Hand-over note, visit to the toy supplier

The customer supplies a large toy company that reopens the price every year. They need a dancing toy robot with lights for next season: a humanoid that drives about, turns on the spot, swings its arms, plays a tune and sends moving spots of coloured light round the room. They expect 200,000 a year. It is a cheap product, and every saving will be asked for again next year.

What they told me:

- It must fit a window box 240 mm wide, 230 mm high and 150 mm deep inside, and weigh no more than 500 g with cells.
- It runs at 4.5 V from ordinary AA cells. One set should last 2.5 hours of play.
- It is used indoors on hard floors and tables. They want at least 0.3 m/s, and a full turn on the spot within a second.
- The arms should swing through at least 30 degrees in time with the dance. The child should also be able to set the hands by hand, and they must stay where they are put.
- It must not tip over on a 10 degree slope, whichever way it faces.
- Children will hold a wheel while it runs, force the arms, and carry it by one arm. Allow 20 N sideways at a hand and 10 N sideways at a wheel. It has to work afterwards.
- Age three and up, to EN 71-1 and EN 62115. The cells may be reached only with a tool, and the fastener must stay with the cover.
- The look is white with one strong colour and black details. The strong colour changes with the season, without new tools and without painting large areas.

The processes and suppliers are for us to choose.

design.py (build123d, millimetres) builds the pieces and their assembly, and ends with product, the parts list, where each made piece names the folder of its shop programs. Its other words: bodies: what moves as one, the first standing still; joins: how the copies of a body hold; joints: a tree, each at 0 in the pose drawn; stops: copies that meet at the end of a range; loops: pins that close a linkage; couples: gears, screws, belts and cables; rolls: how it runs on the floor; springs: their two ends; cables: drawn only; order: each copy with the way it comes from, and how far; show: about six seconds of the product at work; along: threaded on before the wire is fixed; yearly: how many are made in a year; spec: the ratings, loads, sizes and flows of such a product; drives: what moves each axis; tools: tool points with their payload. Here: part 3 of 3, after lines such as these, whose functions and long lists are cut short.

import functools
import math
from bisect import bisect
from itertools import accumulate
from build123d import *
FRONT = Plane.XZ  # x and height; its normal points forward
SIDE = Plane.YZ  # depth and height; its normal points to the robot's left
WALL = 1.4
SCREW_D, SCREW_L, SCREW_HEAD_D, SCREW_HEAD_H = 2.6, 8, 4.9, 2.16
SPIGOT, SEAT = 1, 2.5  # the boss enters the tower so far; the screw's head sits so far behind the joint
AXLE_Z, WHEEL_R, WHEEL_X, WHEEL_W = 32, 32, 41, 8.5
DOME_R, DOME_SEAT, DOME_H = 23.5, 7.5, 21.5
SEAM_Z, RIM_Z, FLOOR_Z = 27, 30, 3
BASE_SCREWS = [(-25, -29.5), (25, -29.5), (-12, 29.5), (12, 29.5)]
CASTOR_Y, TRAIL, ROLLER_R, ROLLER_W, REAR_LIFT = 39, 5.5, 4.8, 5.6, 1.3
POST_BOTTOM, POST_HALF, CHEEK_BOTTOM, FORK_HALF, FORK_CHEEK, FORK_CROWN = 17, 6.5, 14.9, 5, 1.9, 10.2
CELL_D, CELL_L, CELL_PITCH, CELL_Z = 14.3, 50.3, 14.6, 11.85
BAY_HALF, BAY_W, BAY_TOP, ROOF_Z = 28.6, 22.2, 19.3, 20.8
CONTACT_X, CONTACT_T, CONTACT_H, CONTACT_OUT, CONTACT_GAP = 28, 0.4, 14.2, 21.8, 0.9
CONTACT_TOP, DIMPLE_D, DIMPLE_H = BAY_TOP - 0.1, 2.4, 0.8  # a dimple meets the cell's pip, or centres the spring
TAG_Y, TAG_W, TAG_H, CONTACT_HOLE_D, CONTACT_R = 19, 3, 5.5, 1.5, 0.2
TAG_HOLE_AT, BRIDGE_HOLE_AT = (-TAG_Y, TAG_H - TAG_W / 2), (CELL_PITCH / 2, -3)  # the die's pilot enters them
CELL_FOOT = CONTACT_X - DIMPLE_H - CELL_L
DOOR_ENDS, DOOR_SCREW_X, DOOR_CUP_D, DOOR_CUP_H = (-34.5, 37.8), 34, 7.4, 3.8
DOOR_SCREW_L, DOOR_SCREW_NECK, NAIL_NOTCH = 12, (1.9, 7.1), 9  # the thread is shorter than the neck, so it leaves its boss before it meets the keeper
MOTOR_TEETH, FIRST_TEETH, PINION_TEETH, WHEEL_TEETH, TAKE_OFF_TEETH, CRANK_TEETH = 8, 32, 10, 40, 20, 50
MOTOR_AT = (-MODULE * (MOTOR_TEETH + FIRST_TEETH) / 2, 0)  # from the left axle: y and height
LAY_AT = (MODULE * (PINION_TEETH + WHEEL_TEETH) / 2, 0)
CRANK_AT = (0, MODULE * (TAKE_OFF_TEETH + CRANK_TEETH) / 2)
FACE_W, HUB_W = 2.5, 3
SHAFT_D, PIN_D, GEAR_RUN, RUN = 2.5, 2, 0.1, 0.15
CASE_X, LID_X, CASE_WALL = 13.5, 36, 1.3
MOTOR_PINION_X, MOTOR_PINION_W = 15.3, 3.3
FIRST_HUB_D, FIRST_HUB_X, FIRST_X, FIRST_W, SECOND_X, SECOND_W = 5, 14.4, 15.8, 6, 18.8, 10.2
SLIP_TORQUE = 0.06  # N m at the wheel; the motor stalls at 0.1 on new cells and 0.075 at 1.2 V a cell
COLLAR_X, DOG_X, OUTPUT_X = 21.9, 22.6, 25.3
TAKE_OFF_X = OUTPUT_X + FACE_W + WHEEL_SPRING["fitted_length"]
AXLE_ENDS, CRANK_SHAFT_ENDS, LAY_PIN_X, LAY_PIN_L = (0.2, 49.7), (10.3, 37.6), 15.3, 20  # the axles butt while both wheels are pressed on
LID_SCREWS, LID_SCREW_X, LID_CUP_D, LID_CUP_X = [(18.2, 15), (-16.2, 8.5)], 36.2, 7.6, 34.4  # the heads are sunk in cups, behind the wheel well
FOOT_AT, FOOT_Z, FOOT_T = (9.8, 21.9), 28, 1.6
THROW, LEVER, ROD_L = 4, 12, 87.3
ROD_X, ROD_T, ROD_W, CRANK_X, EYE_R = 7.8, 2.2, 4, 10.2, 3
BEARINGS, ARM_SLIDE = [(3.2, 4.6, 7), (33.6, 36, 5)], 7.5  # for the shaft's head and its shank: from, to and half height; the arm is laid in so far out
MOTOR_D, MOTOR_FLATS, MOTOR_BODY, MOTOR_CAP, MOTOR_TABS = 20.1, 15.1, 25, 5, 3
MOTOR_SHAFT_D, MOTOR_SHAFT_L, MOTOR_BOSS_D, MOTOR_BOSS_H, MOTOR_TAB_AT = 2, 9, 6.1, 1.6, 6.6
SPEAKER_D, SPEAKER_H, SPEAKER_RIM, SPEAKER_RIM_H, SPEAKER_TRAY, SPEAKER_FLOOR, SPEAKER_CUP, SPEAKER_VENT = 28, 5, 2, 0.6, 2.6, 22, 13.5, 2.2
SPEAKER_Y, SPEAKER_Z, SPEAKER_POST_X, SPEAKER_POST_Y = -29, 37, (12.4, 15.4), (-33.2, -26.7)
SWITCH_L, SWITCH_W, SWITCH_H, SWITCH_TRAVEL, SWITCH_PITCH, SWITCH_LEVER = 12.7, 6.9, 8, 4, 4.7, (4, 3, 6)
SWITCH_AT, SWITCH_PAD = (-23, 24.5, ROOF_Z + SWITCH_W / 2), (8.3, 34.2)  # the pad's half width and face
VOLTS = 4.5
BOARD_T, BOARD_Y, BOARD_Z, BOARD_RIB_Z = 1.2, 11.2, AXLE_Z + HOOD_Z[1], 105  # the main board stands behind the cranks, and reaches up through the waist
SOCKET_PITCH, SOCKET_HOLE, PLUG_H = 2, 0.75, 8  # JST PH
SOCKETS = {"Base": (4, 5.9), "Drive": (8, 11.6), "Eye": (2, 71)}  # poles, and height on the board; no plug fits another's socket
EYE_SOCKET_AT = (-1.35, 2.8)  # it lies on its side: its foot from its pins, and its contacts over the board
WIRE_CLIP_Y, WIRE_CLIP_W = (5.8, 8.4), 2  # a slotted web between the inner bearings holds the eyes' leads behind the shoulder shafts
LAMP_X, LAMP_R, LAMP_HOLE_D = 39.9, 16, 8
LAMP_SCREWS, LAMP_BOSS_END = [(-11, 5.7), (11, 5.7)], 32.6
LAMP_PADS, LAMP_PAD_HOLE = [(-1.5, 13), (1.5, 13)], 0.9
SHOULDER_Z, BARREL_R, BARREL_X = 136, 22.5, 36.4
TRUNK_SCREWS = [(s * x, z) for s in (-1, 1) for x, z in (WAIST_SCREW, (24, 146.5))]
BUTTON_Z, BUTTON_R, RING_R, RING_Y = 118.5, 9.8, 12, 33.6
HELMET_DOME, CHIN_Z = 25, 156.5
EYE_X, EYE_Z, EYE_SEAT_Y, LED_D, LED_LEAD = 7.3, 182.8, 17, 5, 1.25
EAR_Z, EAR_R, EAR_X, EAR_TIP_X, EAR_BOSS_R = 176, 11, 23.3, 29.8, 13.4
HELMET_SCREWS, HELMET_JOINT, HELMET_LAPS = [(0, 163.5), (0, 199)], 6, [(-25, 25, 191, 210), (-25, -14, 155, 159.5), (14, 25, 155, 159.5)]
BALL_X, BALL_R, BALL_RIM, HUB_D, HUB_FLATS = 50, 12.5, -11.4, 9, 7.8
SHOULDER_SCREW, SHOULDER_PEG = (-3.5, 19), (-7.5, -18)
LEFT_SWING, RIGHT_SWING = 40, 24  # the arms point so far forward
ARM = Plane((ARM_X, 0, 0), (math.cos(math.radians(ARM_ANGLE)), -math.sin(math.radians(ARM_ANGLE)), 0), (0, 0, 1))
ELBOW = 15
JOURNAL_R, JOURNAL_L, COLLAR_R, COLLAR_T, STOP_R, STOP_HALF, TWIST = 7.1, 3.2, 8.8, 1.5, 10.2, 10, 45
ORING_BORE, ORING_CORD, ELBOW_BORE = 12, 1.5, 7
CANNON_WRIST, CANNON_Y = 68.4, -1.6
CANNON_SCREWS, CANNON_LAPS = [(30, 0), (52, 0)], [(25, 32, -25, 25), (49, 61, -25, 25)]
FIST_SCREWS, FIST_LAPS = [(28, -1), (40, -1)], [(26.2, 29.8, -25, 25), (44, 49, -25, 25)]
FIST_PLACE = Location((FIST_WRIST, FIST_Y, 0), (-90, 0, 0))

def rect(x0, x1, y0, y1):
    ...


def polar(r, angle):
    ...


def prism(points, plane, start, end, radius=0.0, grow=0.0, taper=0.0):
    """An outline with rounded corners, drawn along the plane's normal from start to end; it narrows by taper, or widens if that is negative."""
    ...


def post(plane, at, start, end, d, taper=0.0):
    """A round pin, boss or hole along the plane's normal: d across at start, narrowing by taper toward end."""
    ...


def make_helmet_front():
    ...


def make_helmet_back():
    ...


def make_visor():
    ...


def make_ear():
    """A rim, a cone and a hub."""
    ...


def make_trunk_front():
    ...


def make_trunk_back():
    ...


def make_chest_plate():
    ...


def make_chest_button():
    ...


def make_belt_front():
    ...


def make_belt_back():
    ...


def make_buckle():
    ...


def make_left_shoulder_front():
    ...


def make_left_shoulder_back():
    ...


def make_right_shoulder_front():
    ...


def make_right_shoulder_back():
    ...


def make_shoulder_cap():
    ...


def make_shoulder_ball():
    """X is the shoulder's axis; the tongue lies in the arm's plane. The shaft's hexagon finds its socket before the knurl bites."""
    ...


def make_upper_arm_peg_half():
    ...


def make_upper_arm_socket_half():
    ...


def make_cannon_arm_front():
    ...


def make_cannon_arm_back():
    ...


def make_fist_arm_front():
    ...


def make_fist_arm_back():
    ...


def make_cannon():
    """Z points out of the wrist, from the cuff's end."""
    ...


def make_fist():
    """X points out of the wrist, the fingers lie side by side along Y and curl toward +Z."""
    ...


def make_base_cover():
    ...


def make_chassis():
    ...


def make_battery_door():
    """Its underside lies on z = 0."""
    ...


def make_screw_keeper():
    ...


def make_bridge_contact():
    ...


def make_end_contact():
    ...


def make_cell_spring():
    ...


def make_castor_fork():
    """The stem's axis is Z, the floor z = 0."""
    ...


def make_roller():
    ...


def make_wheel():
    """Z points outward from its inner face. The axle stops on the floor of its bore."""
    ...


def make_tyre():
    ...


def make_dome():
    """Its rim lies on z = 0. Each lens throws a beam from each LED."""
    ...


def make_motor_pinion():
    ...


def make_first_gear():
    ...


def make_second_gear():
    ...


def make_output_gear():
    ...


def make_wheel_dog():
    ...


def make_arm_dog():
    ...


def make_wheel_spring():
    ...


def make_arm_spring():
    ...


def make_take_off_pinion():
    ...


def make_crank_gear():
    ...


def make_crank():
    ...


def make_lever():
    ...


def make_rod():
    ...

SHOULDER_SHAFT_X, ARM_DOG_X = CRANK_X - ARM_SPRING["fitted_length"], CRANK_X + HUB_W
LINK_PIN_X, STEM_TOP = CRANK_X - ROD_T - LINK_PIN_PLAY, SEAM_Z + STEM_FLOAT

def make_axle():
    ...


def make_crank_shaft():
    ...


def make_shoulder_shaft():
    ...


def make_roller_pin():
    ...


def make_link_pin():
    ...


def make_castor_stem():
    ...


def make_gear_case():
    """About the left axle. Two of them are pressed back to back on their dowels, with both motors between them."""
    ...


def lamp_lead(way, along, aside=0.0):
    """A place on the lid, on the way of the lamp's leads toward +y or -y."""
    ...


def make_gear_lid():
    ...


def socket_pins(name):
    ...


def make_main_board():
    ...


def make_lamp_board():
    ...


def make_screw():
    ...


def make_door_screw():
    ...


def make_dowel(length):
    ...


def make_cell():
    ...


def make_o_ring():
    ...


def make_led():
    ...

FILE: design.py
def make_motor():
    with BuildPart() as motor:
        for less, top, length in ((0, 0, MOTOR_BODY - MOTOR_CAP), (1, MOTOR_CAP - MOTOR_BODY, MOTOR_CAP)):  # can and end cap
            with BuildSketch(Plane.XY.offset(top)):
                Circle((MOTOR_D - less) / 2)
                Rectangle(MOTOR_D + 1, MOTOR_FLATS - less, mode=Mode.INTERSECT)
            extrude(amount=-length)
        fillet(motor.faces().sort_by(Axis.Z)[-1].edges(), 0.9)
        add(post(Plane.XY, (0, 0), -MOTOR_BODY - MOTOR_TABS / 2, MOTOR_BOSS_H, MOTOR_BOSS_D))
        add(post(Plane.XY, (0, 0), -MOTOR_BOSS_H - 1, MOTOR_BOSS_H, MOTOR_SHAFT_D + 0.04), mode=Mode.SUBTRACT)
        add([prism(rect(x - 0.2, x + 0.2, -1, 1), Plane.XY, -MOTOR_BODY, -MOTOR_BODY - MOTOR_TABS) for x in (-MOTOR_TAB_AT, MOTOR_TAB_AT)])
    return motor.part


def make_motor_shaft():
    with BuildPart() as shaft:
        add(post(Plane.XY, (0, 0), -MOTOR_BOSS_H - 0.9, MOTOR_SHAFT_L, MOTOR_SHAFT_D))
        chamfer(shaft.edges().group_by(Axis.Z)[-1], 0.2)
    return shaft.part


def make_speaker_basket():
    a, b, g = SPEAKER_D / 2 - SPEAKER_RIM - 0.8, SPEAKER_FLOOR / 2, -SPEAKER_RIM_H
    with BuildPart() as basket:
        with BuildSketch(Plane.XZ):  # 0.5 mm sheet, pressed to a tray with a flat rim
            with BuildLine():
                Polyline((0, -SPEAKER_TRAY), (b, -SPEAKER_TRAY), (a, g), (SPEAKER_D / 2, g), (SPEAKER_D / 2, g - 0.5), (a + 0.5, g - 0.5), (b + 0.4, -SPEAKER_TRAY - 0.5), (0, -SPEAKER_TRAY - 0.5), close=True)
            make_face()
        revolve(axis=Axis.Z)
        with PolarLocations((SPEAKER_CUP + SPEAKER_FLOOR) / 4, 6):
            Cylinder(SPEAKER_VENT / 2, 100, mode=Mode.SUBTRACT)
        with Locations((0, 0, -SPEAKER_H)):
            Cylinder(SPEAKER_CUP / 2, SPEAKER_H - SPEAKER_TRAY, align=(Align.CENTER, Align.CENTER, Align.MIN))  # the magnet in its cup
        fillet(basket.edges().group_by(Axis.Z)[0], 0.5)
    return basket.part


def make_speaker_cone():
    a, g, c = SPEAKER_D / 2 - SPEAKER_RIM, -SPEAKER_RIM_H, SPEAKER_CUP * 0.36
    roll, low = 0.07 * SPEAKER_D, -SPEAKER_TRAY + 0.6
    with BuildPart() as cone:
        with BuildSketch(Plane.XZ):  # rim, roll, cone and dome: one curve drawn twice, 0.25 mm apart
            with BuildLine():
                for up in (0, 0.25):
                    Line((a - 0.02, g + up), (a - 0.8, g + up))
                    ThreePointArc((a - 0.8, g + up), (a - 0.8 - roll / 2, g + up + 0.1 * roll), (a - 0.8 - roll, g + up))
                    Line((a - 0.8 - roll, g + up), (c, low + up))
                    ThreePointArc((c, low + up), (c / 2, low + up + 0.19 * c), (0, low + up + 0.25 * c))
                Line((a - 0.02, g), (a - 0.02, g + 0.25))
                Line((0, low + 0.25 * c), (0, low + 0.25 * c + 0.25))
            make_face()
        revolve(axis=Axis.Z)
    return cone.part


def make_speaker_gasket():
    with BuildPart() as gasket:
        Cylinder(SPEAKER_D / 2, SPEAKER_RIM_H, align=(Align.CENTER, Align.CENTER, Align.MAX))
        Cylinder(SPEAKER_D / 2 - SPEAKER_RIM, SPEAKER_RIM_H, align=(Align.CENTER, Align.CENTER, Align.MAX), mode=Mode.SUBTRACT)
    return gasket.part


def make_speaker_terminals():
    wide = (SPEAKER_FLOOR - SPEAKER_CUP) / 2 - 0.6
    with BuildPart() as terminals:
        with Locations((0, -(SPEAKER_FLOOR + SPEAKER_CUP) / 4, -SPEAKER_TRAY - 0.5)):
            Box(SPEAKER_CUP * 0.38, wide, 0.6, align=(Align.CENTER, Align.CENTER, Align.MAX))
        with Locations((-SPEAKER_CUP * 0.1, -(SPEAKER_FLOOR + SPEAKER_CUP) / 4, -SPEAKER_TRAY - 1.1), (SPEAKER_CUP * 0.1, -(SPEAKER_FLOOR + SPEAKER_CUP) / 4, -SPEAKER_TRAY - 1.1)):
            Cylinder(min(wide, SPEAKER_CUP * 0.2) * 0.4, 0.2, align=(Align.CENTER, Align.CENTER, Align.MAX))  # solder
    return terminals.part


def make_switch_body():
    with BuildPart() as switch:
        add(prism(rect(-SWITCH_L / 2, SWITCH_L / 2, -SWITCH_W / 2, SWITCH_W / 2), Plane.XY, 0, SWITCH_H))
        with Locations((0, 0, SWITCH_H)):
            Box(SWITCH_LEVER[0] + SWITCH_TRAVEL + 0.2, SWITCH_LEVER[1] + 0.2, 2, mode=Mode.SUBTRACT)
        with GridLocations(SWITCH_PITCH, 1, 3, 1):
            add(prism(rect(-0.6, 0.6, -0.2, 0.2), Plane.XY, 0, -3.2))
    return switch.part


def make_switch_lever():
    with BuildPart() as lever:
        with Locations((-SWITCH_TRAVEL / 2, 0, SWITCH_H - 0.95)):
            Box(SWITCH_LEVER[0], SWITCH_LEVER[1], SWITCH_LEVER[2] + 0.95, align=(Align.CENTER, Align.CENTER, Align.MIN))
    return lever.part


def socket_body(poles):
    """JST PH, with the slot for the plug's key."""
    half = (poles - 1) * SOCKET_PITCH / 2
    with BuildPart() as socket:
        add(prism(rect(-half - 1.95, half + 1.95, -2.8, 1.7), Plane.XY, 0, 6))
        add([prism(rect(-half - 1.4, half + 1.4, -2.25, 1.15), Plane.XY, 1.5, 6), prism(rect(0.4 - half, half - 0.4, 1, 2), Plane.XY, 2, 6)], mode=Mode.SUBTRACT)
    return socket.part


def make_socket(name):
    """Top entry."""
    with BuildPart() as socket:
        add(socket_body(SOCKETS[name][0]))
        add([post(Plane.XY, (x, 0), 0, -3, 0.6) for x, _ in socket_pins(name)])
    return socket.part


def make_eye_socket():
    """Side entry: its pins are bent down toward -Y."""
    foot, over = EYE_SOCKET_AT
    with BuildPart() as socket:
        add(socket_body(SOCKETS["Eye"][0]))
        add([post(FRONT, (x, -foot), over - 0.3, over + 3, 0.6) for x, _ in socket_pins("Eye")])
    return socket.part


def make_plug(name):
    """JST PHR, where it sits in its socket."""
    half = (SOCKETS[name][0] - 1) * SOCKET_PITCH / 2
    with BuildPart() as plug:
        add([prism(rect(-half - 1.41, half + 1.41, -2.26, 1.16), Plane.XY, 1.5, 7), prism(rect(0.5 - half, half - 0.5, 1, 1.7), Plane.XY, 2.5, 7),
             prism(rect(-half - 1.9, half + 1.9, -2.8, 1.7), Plane.XY, 7, PLUG_H)])
    return plug.part


# ---------------------------------------------------------------- places

TURN = Rot(0, 0, 180)  # the right drive is the left one turned about the upright axis
SIDES = (Location(), TURN)
CRANK_Z = AXLE_Z + CRANK_AT[1]
MID_SWING = 30  # an arm points so far forward when its lever is level; at this angle one set of six-sided parts serves both arms


def on_shaft(at, x, angle=0.0, z=AXLE_Z):
    """A place on a shaft of the left drive: Z along the shaft, X turned by angle from +y toward +z."""
    return SIDE.location * Location((at[0], z + at[1], x), angle)


def meshed(angle, teeth, other, toward):
    """The angle of a gear whose gaps meet the teeth of one that stands at angle; toward: the way from that one to this."""
    return toward + 180 + 180 / other + (toward - angle) * teeth / other


def corner(a, b, opposite):
    """The angle between two sides of a triangle."""
    return math.degrees(math.acos((a * a + b * b - opposite ** 2) / (2 * a * b)))


def eye_at(z, length, angle):
    y, rise = polar(length, angle)
    return y, z + rise


def slope(a, b):
    return math.degrees(math.atan2(b[1] - a[1], b[0] - a[0]))


SECOND_ANGLE = meshed(0, WHEEL_TEETH, PINION_TEETH, 0)
FIRST_ANGLE = meshed(SECOND_ANGLE, WHEEL_TEETH, PINION_TEETH, 180)
MOTOR_ANGLE = meshed(FIRST_ANGLE, FIRST_TEETH, MOTOR_TEETH, 180)
CRANK_GEAR_ANGLE = meshed(0, TAKE_OFF_TEETH, CRANK_TEETH, 90)
LIFTS = (LEFT_SWING - MID_SWING, RIGHT_SWING - MID_SWING)
LEVER_ANGLES = (180 - LIFTS[0], LIFTS[1])  # these and the pins are in their own drive's frame; levers and cranks point forward
LEVER_PINS = [eye_at(SHOULDER_Z, LEVER, angle) for angle in LEVER_ANGLES]
CRANK_ANGLES = [slope((0, CRANK_Z), pin) + way * corner(THROW, math.dist((0, CRANK_Z), pin), ROD_L) for pin, way in zip(LEVER_PINS, (1, -1))]
CRANK_PINS = [eye_at(CRANK_Z, THROW, angle) for angle in CRANK_ANGLES]
BALLS = [side * Pos(BALL_X, 0, SHOULDER_Z) for side in SIDES]
ARMS = [BALLS[0] * Rot(90 - LEFT_SWING, 0, 0), BALLS[1] * Rot(90 + RIGHT_SWING, 0, 0)]
FOREARMS = [ARMS[0] * ARM.location, ARMS[1] * ARM.location * Rot(180, 0, 0)]
CASTORS = [Pos(0, -CASTOR_Y, 0), TURN * Pos(0, -CASTOR_Y, REAR_LIFT)]
BOARD = Pos(0, BOARD_Y, BOARD_Z) * FRONT.location
SOCKET_PLACES = {name: BOARD * Location((0, SOCKETS[name][1], 0), (180, 0, 0)) for name in ("Base", "Drive")}  # on its back
SOCKET_PLACES["Eye"] = BOARD * Pos(0, SOCKETS["Eye"][1] + EYE_SOCKET_AT[0], BOARD_T + EYE_SOCKET_AT[1]) * Rot(-90, 0, 0) * TURN
LAMPS = [side * on_shaft((0, 0), LAMP_X) for side in SIDES]
SWITCH = Location(SWITCH_AT, (-90, 0, 0))
SPEAKER = Pos(0, SPEAKER_Y, SPEAKER_Z) * FRONT.location
EYES = [FRONT.location * Pos(way * EYE_X, EYE_Z, EYE_SEAT_Y - 1) for way in (1, -1)]
CELL_WAYS = [(-CELL_PITCH, -1), (0, 1), (CELL_PITCH, -1)]  # y, and the way that the plus pole points


def from_behind(plane, at, joint=0):
    """The place of a screw that joins two halves."""
    return plane.location * Location((*at, joint - SEAT), (180, 0, 0))


if __name__ == "__main__":
    screw = make_screw()
    pair = lambda piece, place: [side * place * piece for side in SIDES]
    crank, link_pin, rod, lever, arm_dog, shoulder_shaft = make_crank(), make_link_pin(), make_rod(), make_lever(), make_arm_dog(), make_shoulder_shaft()
    cell, cell_spring, led, lamp_board, o_ring = make_cell(), make_cell_spring(), make_led(), make_lamp_board(), make_o_ring()
    fork, stem, roller, roller_pin = make_castor_fork(), make_castor_stem(), make_roller(), make_roller_pin()
    cap, shoulder_ball, peg_half, socket_half = make_shoulder_cap(), make_shoulder_ball(), make_upper_arm_peg_half(), make_upper_arm_socket_half()
    right_shoulder = Pos(-BALL_X, 0, SHOULDER_Z)
    assembly = Compound(children=[
        Location() * make_chassis(),  # Chassis-1
        Location() * make_base_cover(),  # Base cover-1
        *[from_behind(Plane.XY, at, RIM_Z) * screw for at in BASE_SCREWS],  # Base screw
        Pos(0, 0, FLOOR_Z) * make_battery_door(),  # Battery door-1
        Location((DOOR_SCREW_X, 0, FLOOR_Z + DOOR_CUP_H - WALL), (180, 0, 0)) * make_door_screw(),  # Door screw-1
        Pos(DOOR_SCREW_X, 0, FLOOR_Z + DOOR_CUP_H) * make_screw_keeper(),  # Screw keeper-1
        *pair(make_bridge_contact(), on_shaft((0, 0), CONTACT_X, z=CONTACT_TOP)),  # Bridge contact
        *pair(make_end_contact(), on_shaft((0, 0), CONTACT_X, z=CONTACT_TOP)),  # End contact
        *[Location((-way * CONTACT_X, y, CELL_Z), (0, 90 * way, 0)) * cell_spring for y, way in CELL_WAYS],  # Cell spring
        *[Location((way * CELL_FOOT, y, CELL_Z), (0, 90 * way, 0)) * cell for y, way in CELL_WAYS],  # Cell
        SWITCH * make_switch_body(),  # Switch body-1
        SWITCH * make_switch_lever(),  # Switch lever-1
        SPEAKER * make_speaker_basket(),  # Speaker basket-1
        SPEAKER * make_speaker_cone(),  # Speaker cone-1
        SPEAKER * make_speaker_gasket(),  # Speaker gasket-1
        SPEAKER * make_speaker_terminals(),  # Speaker terminals-1
        *[place * fork for place in CASTORS],  # Castor fork
        *[place * Location((0, 0, STEM_TOP), (180, 0, 0)) * stem for place in CASTORS],  # Castor stem
        *[place * on_shaft((-TRAIL, 0), 0, z=ROLLER_R) * roller for place in CASTORS],  # Roller
        *[place * on_shaft((-TRAIL, 0), -FORK_HALF, z=ROLLER_R) * roller_pin for place in CASTORS],  # Roller pin
        *pair(make_gear_case(), Pos(0, 0, AXLE_Z)),  # Gear case
        *pair(make_gear_lid(), Pos(0, 0, AXLE_Z)),  # Gear lid
        *[side * on_shaft(at, LID_SCREW_X) * screw for side in SIDES for at in LID_SCREWS],  # Lid screw
        *pair(screw, Pos(*FOOT_AT, FOOT_Z + FOOT_T)),  # Foot screw
        *pair(make_motor(), on_shaft(MOTOR_AT, CASE_X, 90)),  # Motor
        *pair(make_motor_shaft(), on_shaft(MOTOR_AT, CASE_X)),  # Motor shaft
        *pair(make_motor_pinion(), on_shaft(MOTOR_AT, MOTOR_PINION_X, MOTOR_ANGLE)),  # Motor pinion
        *pair(make_first_gear(), on_shaft((0, 0), FIRST_X, FIRST_ANGLE)),  # First gear
        *pair(make_second_gear(), on_shaft(LAY_AT, SECOND_X, SECOND_ANGLE)),  # Second gear
        *pair(make_dowel(LAY_PIN_L), on_shaft(LAY_AT, LAY_PIN_X)),  # Gear pin
        *pair(make_axle(), on_shaft((0, 0), 0)),  # Axle
        *pair(make_wheel_dog(), on_shaft((0, 0), DOG_X)),  # Wheel dog
        *pair(make_output_gear(), on_shaft((0, 0), OUTPUT_X)),  # Output gear
        *pair(make_wheel_spring(), on_shaft((0, 0), OUTPUT_X + FACE_W)),  # Wheel spring
        *pair(make_take_off_pinion(), on_shaft((0, 0), TAKE_OFF_X)),  # Take-off pinion
        *pair(make_crank_gear(), on_shaft(CRANK_AT, TAKE_OFF_X, CRANK_GEAR_ANGLE)),  # Crank gear
        *pair(make_crank_shaft(), on_shaft(CRANK_AT, 0)),  # Crank shaft
        *[side * on_shaft(CRANK_AT, CRANK_X, angle) * crank for side, angle in zip(SIDES, CRANK_ANGLES)],  # Crank
        *[side * on_shaft(pin, 0, z=0) * link_pin for side, pin in zip(SIDES, CRANK_PINS)],  # Link pin
        *[side * on_shaft(pin, ROD_X, slope(pin, stud), 0) * rod for side, pin, stud in zip(SIDES, CRANK_PINS, LEVER_PINS)],  # Rod
        *[place * lamp_board for place in LAMPS],  # Lamp board
        *[place * Pos(*at, BOARD_T) * screw for place in LAMPS for at in LAMP_SCREWS],  # Lamp screw
        *pair(make_wheel(), on_shaft((0, 0), WHEEL_X)),  # Wheel
        *pair(make_tyre(), on_shaft((0, 0), WHEEL_X)),  # Tyre
        *pair(make_dome(), on_shaft((0, 0), WHEEL_X + DOME_SEAT)),  # Dome
        Location() * make_trunk_front(),  # Trunk front-1
        Location() * make_trunk_back(),  # Trunk back-1
        *[from_behind(FRONT, at) * screw for at in TRUNK_SCREWS],  # Trunk screw
        BOARD * make_main_board(),  # Main board-1
        SOCKET_PLACES["Base"] * make_socket("Base"),  # Base socket-1
        SOCKET_PLACES["Base"] * make_plug("Base"),  # Base plug-1
        SOCKET_PLACES["Drive"] * make_socket("Drive"),  # Drive socket-1
        SOCKET_PLACES["Drive"] * make_plug("Drive"),  # Drive plug-1
        SOCKET_PLACES["Eye"] * make_eye_socket(),  # Eye socket-1
        SOCKET_PLACES["Eye"] * make_plug("Eye"),  # Eye plug-1
        Location() * make_chest_plate(),  # Chest plate-1
        FRONT.location * Pos(0, BUTTON_Z, RING_Y - 1.2) * make_chest_button(),  # Chest button-1
        Location() * make_belt_front(),  # Belt front-1
        Location() * make_belt_back(),  # Belt back-1
        Location() * make_buckle(),  # Buckle-1
        Location() * make_helmet_front(),  # Helmet front-1
        Location() * make_helmet_back(),  # Helmet back-1
        *[from_behind(FRONT, at, HELMET_JOINT) * screw for at in HELMET_SCREWS],  # Helmet screw
        Location() * make_visor(),  # Visor-1
        *[place * led for place in EYES],  # Eye
        *pair(make_ear(), on_shaft((0, 0), EAR_X, z=EAR_Z)),  # Ear
        *[side * on_shaft((0, 0), 0, angle, SHOULDER_Z) * shoulder_shaft for side, angle in zip(SIDES, LEVER_ANGLES)],  # Shoulder shaft
        *pair(make_arm_spring(), on_shaft((0, 0), SHOULDER_SHAFT_X, z=SHOULDER_Z)),  # Arm spring
        *[side * on_shaft((0, 0), CRANK_X, angle, SHOULDER_Z) * lever for side, angle in zip(SIDES, LEVER_ANGLES)],  # Lever
        *[side * on_shaft((0, 0), ARM_DOG_X + HUB_W, angle, SHOULDER_Z) * Rot(180, 0, 0) * arm_dog for side, angle in zip(SIDES, LEVER_ANGLES)],  # Arm dog
        *[place * shoulder_ball for place in ARMS],  # Shoulder ball
        BALLS[0] * make_left_shoulder_front(),  # Left shoulder front-1
        BALLS[0] * make_left_shoulder_back(),  # Left shoulder back-1
        right_shoulder * make_right_shoulder_front(),  # Right shoulder front-1
        right_shoulder * make_right_shoulder_back(),  # Right shoulder back-1

        *[from_behind(FRONT, (way * (BALL_X + SHOULDER_SCREW[0]), SHOULDER_Z + SHOULDER_SCREW[1])) * screw for way in (1, -1)],  # Shoulder screw
        *[place * cap for place in BALLS],  # Shoulder cap
        *[place * peg_half for place in ARMS],  # Upper arm peg half
        *[place * socket_half for place in ARMS],  # Upper arm socket half
        *[place * Location((ELBOW + 1.7, 0, 0), (0, 90, 0)) * o_ring for place in FOREARMS],  # O-ring
        FOREARMS[0] * make_cannon_arm_front(),  # Cannon arm front-1
        FOREARMS[0] * make_cannon_arm_back(),  # Cannon arm back-1
        FOREARMS[0] * Pos(CANNON_WRIST, CANNON_Y, 0) * SIDE.location * make_cannon(),  # Cannon-1
        FOREARMS[1] * make_fist_arm_front(),  # Fist arm front-1
        FOREARMS[1] * make_fist_arm_back(),  # Fist arm back-1
        FOREARMS[1] * FIST_PLACE * make_fist(),  # Fist-1
        *[place * from_behind(Plane.XY, at) * screw for place, screws in zip(FOREARMS, (CANNON_SCREWS, FIST_SCREWS)) for at in screws],  # Arm screw
    ])

# ---------------------------------------------------------------- product

WHITE, BLUE, BLACK, NATURAL = "#f4f4f2 plastic", "#2a72c4 plastic", "#262222 plastic", "#e9e4d2 plastic"
POM = "acetal (POM)"
MOTOR = "small brushed DC motor 130, 6 V, 12500 rpm"
SLIDE_SWITCH = "slide switch SPDT, 12.7 x 6.9, 4 mm travel, lever 6"
LOUDSPEAKER = "small loudspeaker 28 x 5, 8 ohm, 0.5 W"
X, Y, Z = Vector(1, 0, 0), Vector(0, 1, 0), Vector(0, 0, 1)
DRIVES = (("left", 1, 1), ("right", 2, -1))  # name, number of its copies, the way that is outward
DEAD_CENTRES = [corner(LEVER, SHOULDER_Z - CRANK_Z, ROD_L + way * THROW) - 90 for way in (1, -1)]  # the lever's lift at each
SWINGS = {side: [math.floor(10 * (lift - DEAD_CENTRES[0])) / 10, math.ceil(10 * (lift - DEAD_CENTRES[1])) / 10] for (side, _, _), lift in zip(DRIVES, LIFTS)}
GEARING = FIRST_TEETH / MOTOR_TEETH * (WHEEL_TEETH / PINION_TEETH) ** 2


def made(material, finish, *names):
    return {name: {"folder": name.lower().replace(" ", "_").replace("-", "_"), "material": material, "finish": finish} for name in names}


def copies(name, *numbers):
    return [f"{name}-{n}" for n in numbers]


def point(place, *at):
    return [round(v, 3) for v in (place * Pos(*at)).position]


def heading(place, *way):
    return [round(v, 5) for v in (place * Pos(*way)).position - place.position]


def put(names, way=None, travel=30):
    return {"put": [names] if isinstance(names, str) else names, **({"from": list(way), "travel": travel} if way else {})}


pieces = {
    **made("ABS", WHITE, "Chassis", "Base cover", "Battery door", "Trunk front", "Trunk back", "Helmet front", "Helmet back", "Shoulder ball", "Cannon", "Fist",
           "Left shoulder front", "Left shoulder back", "Right shoulder front", "Right shoulder back"),
    **made("ABS", BLUE, "Chest plate", "Belt front", "Belt back", "Shoulder cap", "Upper arm peg half", "Upper arm socket half", "Cannon arm front", "Cannon arm back", "Fist arm front", "Fist arm back"),
    **made("ABS", BLACK, "Wheel", "Ear", "Chest button", "Buckle"),
    **made(POM, NATURAL, "Gear case", "Gear lid"),
    **made("PC", "#2e2422 plastic", "Visor"),
    **made("PC", "clear", "Dome"),
    **made("TPE", "black rubber", "Tyre"),
    **made(POM, WHITE, "Castor fork", "Roller", "Motor pinion", "Second gear", "Take-off pinion", "Wheel dog", "Arm dog", "Crank", "Rod"),
    **made("PA6", NATURAL, "First gear", "Output gear", "Crank gear", "Lever"),
    **made("bolt steel 23MnB4", "zinc steel", "Axle", "Shoulder shaft", "Castor stem"),
    **made("cold-heading steel C10C", "zinc steel", "Crank shaft", "Link pin", "Roller pin"),
    **made("steel DC01", "nickel", "Bridge contact", "End contact"),
    **made("spring steel", "nickel", "Cell spring"),
    **made("stainless steel 304", "stainless steel", "Wheel spring", "Arm spring"),
    **made("FR4", "green", "Main board", "Lamp board"),
    "Screw keeper": {"folder": "screw_keeper", "material": "PET", "finish": NATURAL, "flexible": True},
    **{f"{name} screw": {"bought": f"TAPPING {SCREW_D}x{SCREW_L}"} for name in ("Base", "Lid", "Foot", "Lamp", "Trunk", "Helmet", "Shoulder", "Arm")},
    "Door screw": {"bought": f"captive pan-head tapping screw {SCREW_D} x {DOOR_SCREW_L}, necked to {DOOR_SCREW_NECK[0]}", "material": "steel", "finish": "zinc steel", "grams": 0.6,
                   "threads": [{"male": True, "d": SCREW_D, "pitch": -1.17, "from": [0, 0, -DOOR_SCREW_NECK[1]], "to": [0, 0, -DOOR_SCREW_L]}]},
    "Gear pin": {"bought": f"ISO2338 {PIN_D}x{LAY_PIN_L}"},
    "Cell": {"bought": "CELL AA", "grams": 23},
    "O-ring": {"bought": f"ORING {ORING_BORE}x{ORING_CORD}"},
    "Eye": {"bought": "LED 5", "finish": "#ffe6e2 plastic"},
    "Motor": {"bought": MOTOR, "material": "steel", "finish": "zinc steel", "grams": 16.6},
    "Motor shaft": {"bought": MOTOR, "material": "steel", "finish": "steel", "grams": 0.27},
    "Speaker basket": {"bought": LOUDSPEAKER, "material": "zinc steel", "finish": "zinc steel", "grams": 5},
    "Speaker cone": {"bought": LOUDSPEAKER, "material": "PET", "finish": "black plastic", "grams": 0.1},
    "Speaker gasket": {"bought": LOUDSPEAKER, "material": "card", "finish": "black plastic", "grams": 0.1},
    "Speaker terminals": {"bought": LOUDSPEAKER, "material": "FR4", "finish": "green", "grams": 0.05},
    "Switch body": {"bought": SLIDE_SWITCH, "material": "zinc steel", "finish": "zinc steel", "grams": 1.54},
    "Switch lever": {"bought": SLIDE_SWITCH, "material": "pom", "finish": "black plastic", "grams": 0.3},
    **{f"{name} socket": {"bought": f"board socket JST {'S' if name == 'Eye' else 'B'}{poles}B-PH-K, {poles} poles, 2 A", "material": "PA6", "finish": NATURAL, "grams": round(0.07 * poles, 2)}
       for name, (poles, _) in SOCKETS.items()},
    **{f"{name} plug": {"bought": f"keyed plug JST PHR-{poles} with crimp contacts, {poles} poles, 2 A", "material": "PA6", "finish": WHITE, "grams": round(0.05 * poles, 2)}
       for name, (poles, _) in SOCKETS.items()},
}
bodies = {"base": ["Chassis-1"], "switch": ["Switch lever-1"]}
joints = [{"name": "switch", "type": "slide", "on": "base", "moves": "switch", "at": point(SWITCH, 0, 0, SWITCH_H / 2), "axis": [1, 0, 0], "range": [0, SWITCH_TRAVEL]}]
joins = [
    ["Trunk front-1", "Chest plate-1", "glue"], ["Trunk front-1", "Chest button-1", "glue"], ["Trunk front-1", "Belt front-1", "glue"], ["Trunk back-1", "Belt back-1", "glue"],
    ["Belt front-1", "Buckle-1", "glue"], ["Helmet front-1", "Visor-1", "glue"], ["Gear case-1", "Gear case-2", "press"],
    *([f"{kind} contact-{n}", "Chassis-1", "press"] for kind in ("Bridge", "End") for n in (1, 2)),
    ["Cell spring-1", "End contact-1", "solder"], ["Cell spring-2", "Bridge contact-2", "solder"], ["Cell spring-3", "Bridge contact-1", "solder"],
    *([f"{name} socket-1", other, how] for name in SOCKETS for other, how in (("Main board-1", "solder"), (f"{name} plug-1", "press"))),
]
couples, loops, springs, stops, drives, tools, drive_steps, arm_steps, castor_steps = ([] for _ in range(9))

for (side, n, way), turn, crank_pin, stud, forearm, (kind, hand, reach) in zip(DRIVES, SIDES, CRANK_PINS, LEVER_PINS, FOREARMS, (("Cannon arm", "Cannon-1", 77), ("Fist arm", "Fist-1", 79))):
    own = lambda *names: [f"{name}-{n}" for name in names]
    on_axis = lambda at, x, z=AXLE_Z: point(turn * on_shaft(at, x, z=z), 0, 0, 0)
    hinge = lambda name, at, on="base", **more: {"name": f"{side} {name}", "type": "hinge", "on": on, "moves": f"{side} {name}", "at": at, "axis": [1, 0, 0], **more}
    shell_front, shell_back = (f"{side.title()} shoulder {half}-1" for half in ("front", "back"))
    arm_front, arm_back, arm_screws = f"{kind} front-1", f"{kind} back-1", copies("Arm screw", 2 * n - 1, 2 * n)
    out, face, along = X * way, Vector(heading(forearm, 0, 0, 1)), Vector(heading(forearm, 1, 0, 0))
    bodies |= {
        f"{side} wheel": own("Axle", "Wheel dog", "Output gear", "Wheel spring", "Take-off pinion", "Wheel", "Tyre", "Dome"),
        f"{side} second gear": own("Second gear"), f"{side} first gear": own("First gear"), f"{side} motor": own("Motor shaft", "Motor pinion"),
        f"{side} crank": own("Crank gear", "Crank shaft", "Crank", "Link pin"), f"{side} rod": own("Rod"),
        f"{side} shoulder": [*own("Shoulder shaft", "Arm spring", "Lever", "Arm dog", "Shoulder ball", "Shoulder screw", "Shoulder cap", "Upper arm peg half", "Upper arm socket half", "O-ring"),
                             shell_front, shell_back],
        f"{side} forearm": [arm_front, arm_back, hand, *arm_screws],
    }
    joints += [
        hinge("wheel", on_axis((0, 0), LID_X)), hinge("second gear", on_axis(LAY_AT, SECOND_X)), hinge("first gear", on_axis((0, 0), FIRST_X)), hinge("motor", on_axis(MOTOR_AT, CASE_X)),
        hinge("crank", on_axis(CRANK_AT, TAKE_OFF_X)), hinge("rod", on_axis(crank_pin, ROD_X + ROD_T / 2, 0), f"{side} crank"),
        hinge("shoulder", on_axis((0, 0), BARREL_X, SHOULDER_Z), range=SWINGS[side]),
        hinge("forearm", point(forearm, ELBOW + JOURNAL_L / 2, 0, 0), f"{side} shoulder", axis=list(along), range=[-TWIST, TWIST], holds_by=[f"O-ring-{n}", arm_front]),
    ]
    stops += [{"joint": f"{side} forearm", "at": at, "between": [f"Upper arm peg half-{n}", arm_front if way > 0 else arm_back]} for at in (-TWIST, TWIST)]
    loops += [{"between": [f"{side} rod", f"{side} shoulder"], "at": on_axis(stud, ROD_X + ROD_T / 2, 0), "axis": [1, 0, 0]}]
    couples += [
        {"follows": f"{side} second gear", "drive": f"{side} wheel", "ratio": -WHEEL_TEETH / PINION_TEETH, "between": own("Second gear", "Output gear")},
        {"follows": f"{side} first gear", "drive": f"{side} second gear", "ratio": -WHEEL_TEETH / PINION_TEETH, "between": own("First gear", "Second gear")},
        {"follows": f"{side} motor", "drive": f"{side} first gear", "ratio": -FIRST_TEETH / MOTOR_TEETH, "between": own("Motor pinion", "First gear")},
        {"follows": f"{side} crank", "drive": f"{side} wheel", "ratio": -TAKE_OFF_TEETH / CRANK_TEETH, "between": own("Crank gear", "Take-off pinion")},
    ]
    # At 4.5 V the motor gives 0.5 mN m running and 2.7 stalled, at 9400 rpm free; three stages pass 73%. The clutch sets the peak
    drives += [{"joint": f"{side} wheel", "by": own("Motor", "Motor shaft"), "rated": round(0.0005 * GEARING * 0.73, 3), "peak": SLIP_TORQUE, "speed": 720}]
    tools += [{"on": hand, "at": point(forearm, reach, 0, 0), "payload_kg": 0}]
    joins += [[*own(a, b), "press"] for a, b in (("Motor shaft", "Motor pinion"), ("Axle", "Wheel dog"), ("Axle", "Take-off pinion"), ("Axle", "Wheel"), ("Wheel", "Tyre"),
                                                 ("Crank shaft", "Crank gear"), ("Crank shaft", "Crank"), ("Link pin", "Crank"), ("Shoulder shaft", "Arm dog"), ("Shoulder shaft", "Shoulder ball"),
                                                 ("Gear pin", "Gear case"), ("Castor stem", "Castor fork"), ("Roller pin", "Castor fork"))]
    joins += [[*own("Dome", "Wheel"), "snap"], [f"Shoulder cap-{n}", shell_front, "glue"], [f"Eye-{n}", "Visor-1", "glue"]]
    joins += [[*own("Upper arm peg half", other), "glue"] for other in ("Upper arm socket half", "Shoulder ball")]
    springs += [{"copy": f"{name}-{n}", "from": [f"{side} {body}", on_axis((0, 0), start, z)], "to": [f"{side} {body}", on_axis((0, 0), end, z)]}
                for name, body, start, end, z in (("Wheel spring", "wheel", OUTPUT_X + FACE_W, TAKE_OFF_X, AXLE_Z), ("Arm spring", "shoulder", SHOULDER_SHAFT_X, CRANK_X, SHOULDER_Z))]
    drive_steps += [
        {"group": f"{side} motor", "steps": [put(own("Motor", "Motor shaft")), put(own("Motor pinion"), out, 10)]},
        {"group": f"{side} axle", "steps": [put(own("Axle")), *(put(own(name), out) for name in ("Wheel dog", "Output gear", "Wheel spring", "Take-off pinion"))]},
        {"group": f"{side} crank shaft", "steps": [put(own("Crank shaft")), put(own("Crank gear"), out, 8)]},
        {"group": f"{side} crank", "steps": [put(own("Crank")), put(own("Rod"), -out, 8), put(own("Link pin"), -out, 8)]},
        {"group": f"{side} drive", "steps": [
            put(own("Gear case")), put(own("Gear pin"), out), put(own("First gear"), out), put(own("Second gear"), out), put(f"@{side} axle", out, 40), put(f"@{side} crank shaft", out),
            put(own("Gear lid"), out, 20), put(copies("Lid screw", 2 * n - 1, 2 * n), out, 15), put(own("Lamp board"), out, 15), put(copies("Lamp screw", 2 * n - 1, 2 * n), out, 15),
            put(f"@{side} crank", -out, 25), put(f"@{side} motor", -out)]},
        {"group": f"{side} wheel", "steps": [put(own("Wheel")), put(own("Tyre"), -out, 10)]},
    ]
    arm_steps += [
        {"group": f"{side} arm", "steps": [
            put(own("Shoulder shaft")), *(put(own(name), out, 50) for name in ("Arm spring", "Lever", "Arm dog", "Shoulder ball")),
            put(own("Upper arm socket half"), -face * way), put(own("Upper arm peg half"), face * way), put(own("O-ring"), along, 12),
            put(arm_back, -face), put(hand, face), put(arm_front, face), put(arm_screws, -face),
            put(shell_back, Y, 40), put(shell_front, -Y, 40), put(own("Shoulder screw"), Y), put(own("Shoulder cap"), Z, 20)]},
    ]

for n, (end, place) in enumerate(zip(("front", "rear"), CASTORS), 1):
    bodies |= {f"{end} castor": [f"Castor fork-{n}", f"Castor stem-{n}", f"Roller pin-{n}"], f"{end} roller": [f"Roller-{n}"]}
    joints += [{"name": f"{end} castor", "type": "hinge", "on": "base", "moves": f"{end} castor", "at": point(place, 0, 0, POST_BOTTOM + 5), "axis": [0, 0, 1]},
               {"name": f"{end} roller", "type": "hinge", "on": f"{end} castor", "moves": f"{end} roller", "at": point(place, 0, -TRAIL, ROLLER_R), "axis": [1, 0, 0]}]
    castor_steps += [{"group": f"{end} castor", "steps": [put(f"Castor fork-{n}"), put(f"Roller-{n}", -Z, 12), put(f"Roller pin-{n}", X, 12)]},
                     put(f"@{end} castor", -Z, 15), put(f"Castor stem-{n}", Z, 20)]
springs += [{"copy": f"Cell spring-{n}", "from": ["base", [-way * CONTACT_X, y, CELL_Z]], "to": ["base", [way * CELL_FOOT, y, CELL_Z]]} for n, (y, way) in enumerate(CELL_WAYS, 1)]

order = [
    put("Chassis-1"), *castor_steps,
    {"group": "minus contact", "steps": [put("End contact-1"), put("Cell spring-1", -X, 8)]},
    {"group": "right bridge", "steps": [put("Bridge contact-2"), put("Cell spring-2", X, 8)]},
    {"group": "left bridge", "steps": [put("Bridge contact-1"), put("Cell spring-3", -X, 8)]},
    *(put(name, -Z, 25) for name in ("@minus contact", "@right bridge", "@left bridge", "End contact-2")),
    *drive_steps,
    {"group": "gearbox", "steps": [put("@left drive"), put("@right drive", -X, 35)]},
    put(["Switch body-1", "Switch lever-1"], Z, 50), put([f"Speaker {part}-1" for part in ("basket", "cone", "gasket", "terminals")], Z, 50),
    put("@gearbox", Z, 40), put(copies("Foot screw", 1, 2), Z, 40),
    {"group": "board", "steps": [put("Main board-1"), put("Base socket-1", Y, 12), put("Drive socket-1", Y, 12), put("Eye socket-1", -Y, 12)]},
    put("@board", Z, 100), put("Base plug-1", Y), put("Drive plug-1", Y),
    put("Base cover-1", Z, 120), put(copies("Base screw", 1, 2, 3, 4), -Z), put("@left wheel", X, 15), put("@right wheel", -X, 15), put("Dome-1", X, 12), put("Dome-2", -X, 12),
    *arm_steps,
    {"group": "face", "steps": [put("Visor-1"), put(copies("Eye", 1, 2), Y, 15)]},
    {"group": "head", "steps": [put("Helmet front-1"), put("@face", Y, 35), put(copies("Ear", 1, 2), Y, 20), put("Helmet back-1", Y), put(copies("Helmet screw", 1, 2), Y, 40)]},
    # The toy now lies on its back. Each arm is laid into its bearings and slid home, which puts its stud into the rod; the trunk's front locks it there
    put("Trunk back-1", Y, 40), *({"put": [f"@{side} arm"], "path": [[way * ARM_SLIDE, 0, 0], [0, -60, 0]]} for side, _, way in DRIVES), put("@head", -Y, 40),
    {"put": ["Eye plug-1"], "path": [[0, 0, 5.5], [0, -45, 0]]},
    put("Trunk front-1", -Y, 50), put(copies("Trunk screw", 1, 2, 3, 4), Y, 35),
    put("Belt front-1", -Y, 40), put("Belt back-1", Y, 40), put("Buckle-1", -Y, 12), put("Chest plate-1", -Y, 25), put("Chest button-1", -Y, 12),
    *(put(name, -Z, 25) for name in [*copies("Cell", 1, 2, 3), "Screw keeper-1"]),
    {"put": ["Battery door-1"], "turn": {"at": [DOOR_ENDS[0], 0, FLOOR_Z], "axis": [0, 1, 0], "angle": 30}, "from": [math.cos(math.radians(30)), 0, -0.5], "travel": 20},
    put("Door screw-1", -Z, 15),
]

# ---------------------------------------------------------------- wiring

WIRE_D, BEND_R = 0.9, 2.7  # 26 AWG
PLUG_Y, UNDER_Z = BOARD_Y + PLUG_H, ROOF_Z + 0.5  # the base's leads from the front pass under the motors; all but the eyes' reach their plugs behind the main board, which parts them from cranks and rods
RISERS = {"Base": PLUG_Y + 3, "Drive": PLUG_Y + 5}


def wire(colour, *corners):
    """A lead from terminal to terminal, with a bend at each corner."""
    corners = [Vector(corner) for corner in corners]
    ways = [(b - a).normalized() for a, b in zip(corners, corners[1:])]
    through = [(corners[0], ways[0])]
    for corner, a, b in zip(corners[1:], ways, ways[1:]):
        tangent = BEND_R * math.tan(math.radians(a.get_angle(b)) / 2)
        through += [(corner - a * tangent, a), (corner + b * tangent, b)]
    through += [(corners[-1], ways[-1])]
    return {"d": WIRE_D, "finish": f"{colour} plastic", "through": [["base", [round(v, 2) for v in at], [round(v, 3) for v in way]] for at, way in through]}


def to_plug(name, pole, start):
    """Up from that height to a pole of that plug."""
    (x, z), y = socket_pins(name)[pole], RISERS[name]
    return (x, y, start), (x, y, BOARD_Z + z), (x, PLUG_Y, BOARD_Z + z)


tag_z, (switch_x, _, switch_z) = CONTACT_TOP + TAG_HOLE_AT[1], SWITCH_AT
pins_y, eye_y, minus_x = SWITCH_AT[1] - 2.3, 5 - EYE_SEAT_Y, socket_pins("Base")[3][0]
cables = [
    wire("red", (-CONTACT_X, TAG_Y + 1.1, tag_z), (switch_x - 3, pins_y - 1.7, tag_z), (switch_x, pins_y, switch_z - 0.5)),
    wire("red", (switch_x + SWITCH_PITCH + 0.6, pins_y, switch_z), *to_plug("Base", 0, switch_z)),
    wire("black", (CONTACT_X, -TAG_Y - 1.1, tag_z), (10, -pins_y, tag_z), (minus_x, -pins_y, UNDER_Z), *to_plug("Base", 3, UNDER_Z)),
    *(wire(colour, *((way * (EYE_X + k * LED_LEAD), eye_y - 1.5, EYE_Z + k * rise) for way, rise in ((-1, 0.25), (-1, 4), (1, 4), (1, 0.25)))) for colour, k in (("white", 1), ("grey", -1))),
]
for pole, way in enumerate((-1, 1)):
    x, clip_y, (pin_x, *top) = socket_pins("Base")[pole + 1][0], WIRE_CLIP_Y[1] - 1.2, point(SOCKET_PLACES["Eye"], -way * SOCKET_PITCH / 2, 0, PLUG_H)
    cables += [wire("yellow", (way * 1.3, SPEAKER_Y + SPEAKER_TRAY + 1.7, SPEAKER_Z - 9), (x, -18.5, UNDER_Z), *to_plug("Base", pole + 1, UNDER_Z)),
               wire(("white", "grey")[pole], (way * EYE_X - LED_LEAD, eye_y, EYE_Z), (way * EYE_X - LED_LEAD, -3, EYE_Z), (way * 7, -3, CHIN_Z), (way * 0.5, clip_y, 143), (way * 0.5, clip_y, 130),
                    (pin_x, *top))]
tab_x, motor_y, high, low = MOTOR_BODY - CASE_X + 1, -MOTOR_AT[0], AXLE_Z + MOTOR_TAB_AT, AXLE_Z - MOTOR_TAB_AT
cables += [
    wire("red", (-tab_x, -motor_y - 1, high), (-tab_x, -15.8, high), (-tab_x, -15.8, UNDER_Z), (-tab_x, 20, UNDER_Z), (-tab_x, 20, 29), *to_plug("Drive", 2, 42)),
    wire("black", (-tab_x, 1 - motor_y, low), (-tab_x, -3, low), (1 - tab_x, 2, UNDER_Z), (1 - tab_x, 20, UNDER_Z), (1 - tab_x, 20, 27), *to_plug("Drive", 3, 39)),
    wire("red", (tab_x, motor_y + 1, high + 0.3), (tab_x, 14, high + 1.4), (tab_x, 22, high + 1.4), (7, RISERS["Drive"], 42), *to_plug("Drive", 5, 46)),
    wire("black", (tab_x, motor_y + 1, low), (tab_x, 15.4, low), (tab_x, 15.4, high + 0.4), (tab_x, 22, high + 0.4), (6, RISERS["Drive"], 40), *to_plug("Drive", 4, 45)),
]
for turn, poles, (_, _, way) in zip(SIDES, ((7, 6), (0, 1)), DRIVES):
    flat = LID_X + WALL + WIRE_D / 2 + 0.05
    for pole, (pad_y, pad_z), aside, y in zip(poles, LAMP_PADS[::way], (0.5, -0.5), (RISERS["Base"], RISERS["Base"] + 1)):
        on_lid = [point(turn * on_shaft(at, x), 0, 0, 0) for at, x in (((pad_y, pad_z), LAMP_X - WIRE_D / 2), (lamp_lead(way, 5, aside), flat), (lamp_lead(way, 23.6, aside), flat))]
        pin_x, z = socket_pins("Drive")[pole]
        cables += [wire("orange" if pad_y < 0 else "blue", *on_lid, (way * 25, *on_lid[-1][1:]), (way * 13, y, BOARD_Z + z), (pin_x, y, BOARD_Z + z), (pin_x, PLUG_Y, BOARD_Z + z))]

SHOW_RUN = round(2 * math.pi * WHEEL_R * CRANK_TEETH / TAKE_OFF_TEETH)  # one whole swing of the arms
product = {
    "name": "Dancing toy robot with lights",
    "yearly": 200000,
    "pieces": pieces, "bodies": bodies, "joins": joins, "joints": joints, "stops": stops, "loops": loops, "couples": couples, "springs": springs,
    "drives": drives, "tools": tools, "order": order,
    # One rail: three AA cells, 4.5 V, 0.7 A dancing and 1.4 A with both motors stalled. Plus runs through the slide switch, which is the stop,
    # to the base plug, a 1.5 A resettable fuse and a MOSFET that blocks reversed cells; minus runs straight to that plug. Plugs and wires bear 2 A.
    # Left and right motor, 0.6 A stalled: a DRV8837 bridge (1.8 A, from 1.8 V) and a resettable fuse that trips at 0.5 A each, red and black pair, drive plug.
    # Speaker, 0.25 A: the bridge amplifier behind the sound controller, yellow pair, base plug. Left and right lamp board, 50 mA: a transistor each, orange and blue pair, drive plug.
    # Eyes, in parallel, 17 mA: a resistor on the rail, white and grey pair, eye plug.
    # There are no brakes, encoders or sensors.
    "cables": cables,
    "rolls": {"along": [0, -1, 0], "wheels": [["left wheel", "Tyre-1"], ["right wheel", "Tyre-2"], ["front roller", "Roller-1"]]},
    "show": [{"move": {"left forearm": TWIST, "right forearm": -TWIST}, "seconds": 0.6}, {"move": {"left forearm": 0, "right forearm": 0, "front castor": 180}, "seconds": 0.6},
             {"move": {"switch": SWITCH_TRAVEL}, "seconds": 0.3}, {"light": True, "seconds": 0.3}, {"move": {"roll": SHOW_RUN}, "seconds": 2},
             {"move": {"front castor": 0, "rear castor": 180}, "seconds": 0.3}, {"move": {"roll": 0}, "seconds": 2}],
    "spec": {"size": [None, None, 210], "grams": 390, "volts": VOLTS, "run_hours": 2.5},
}
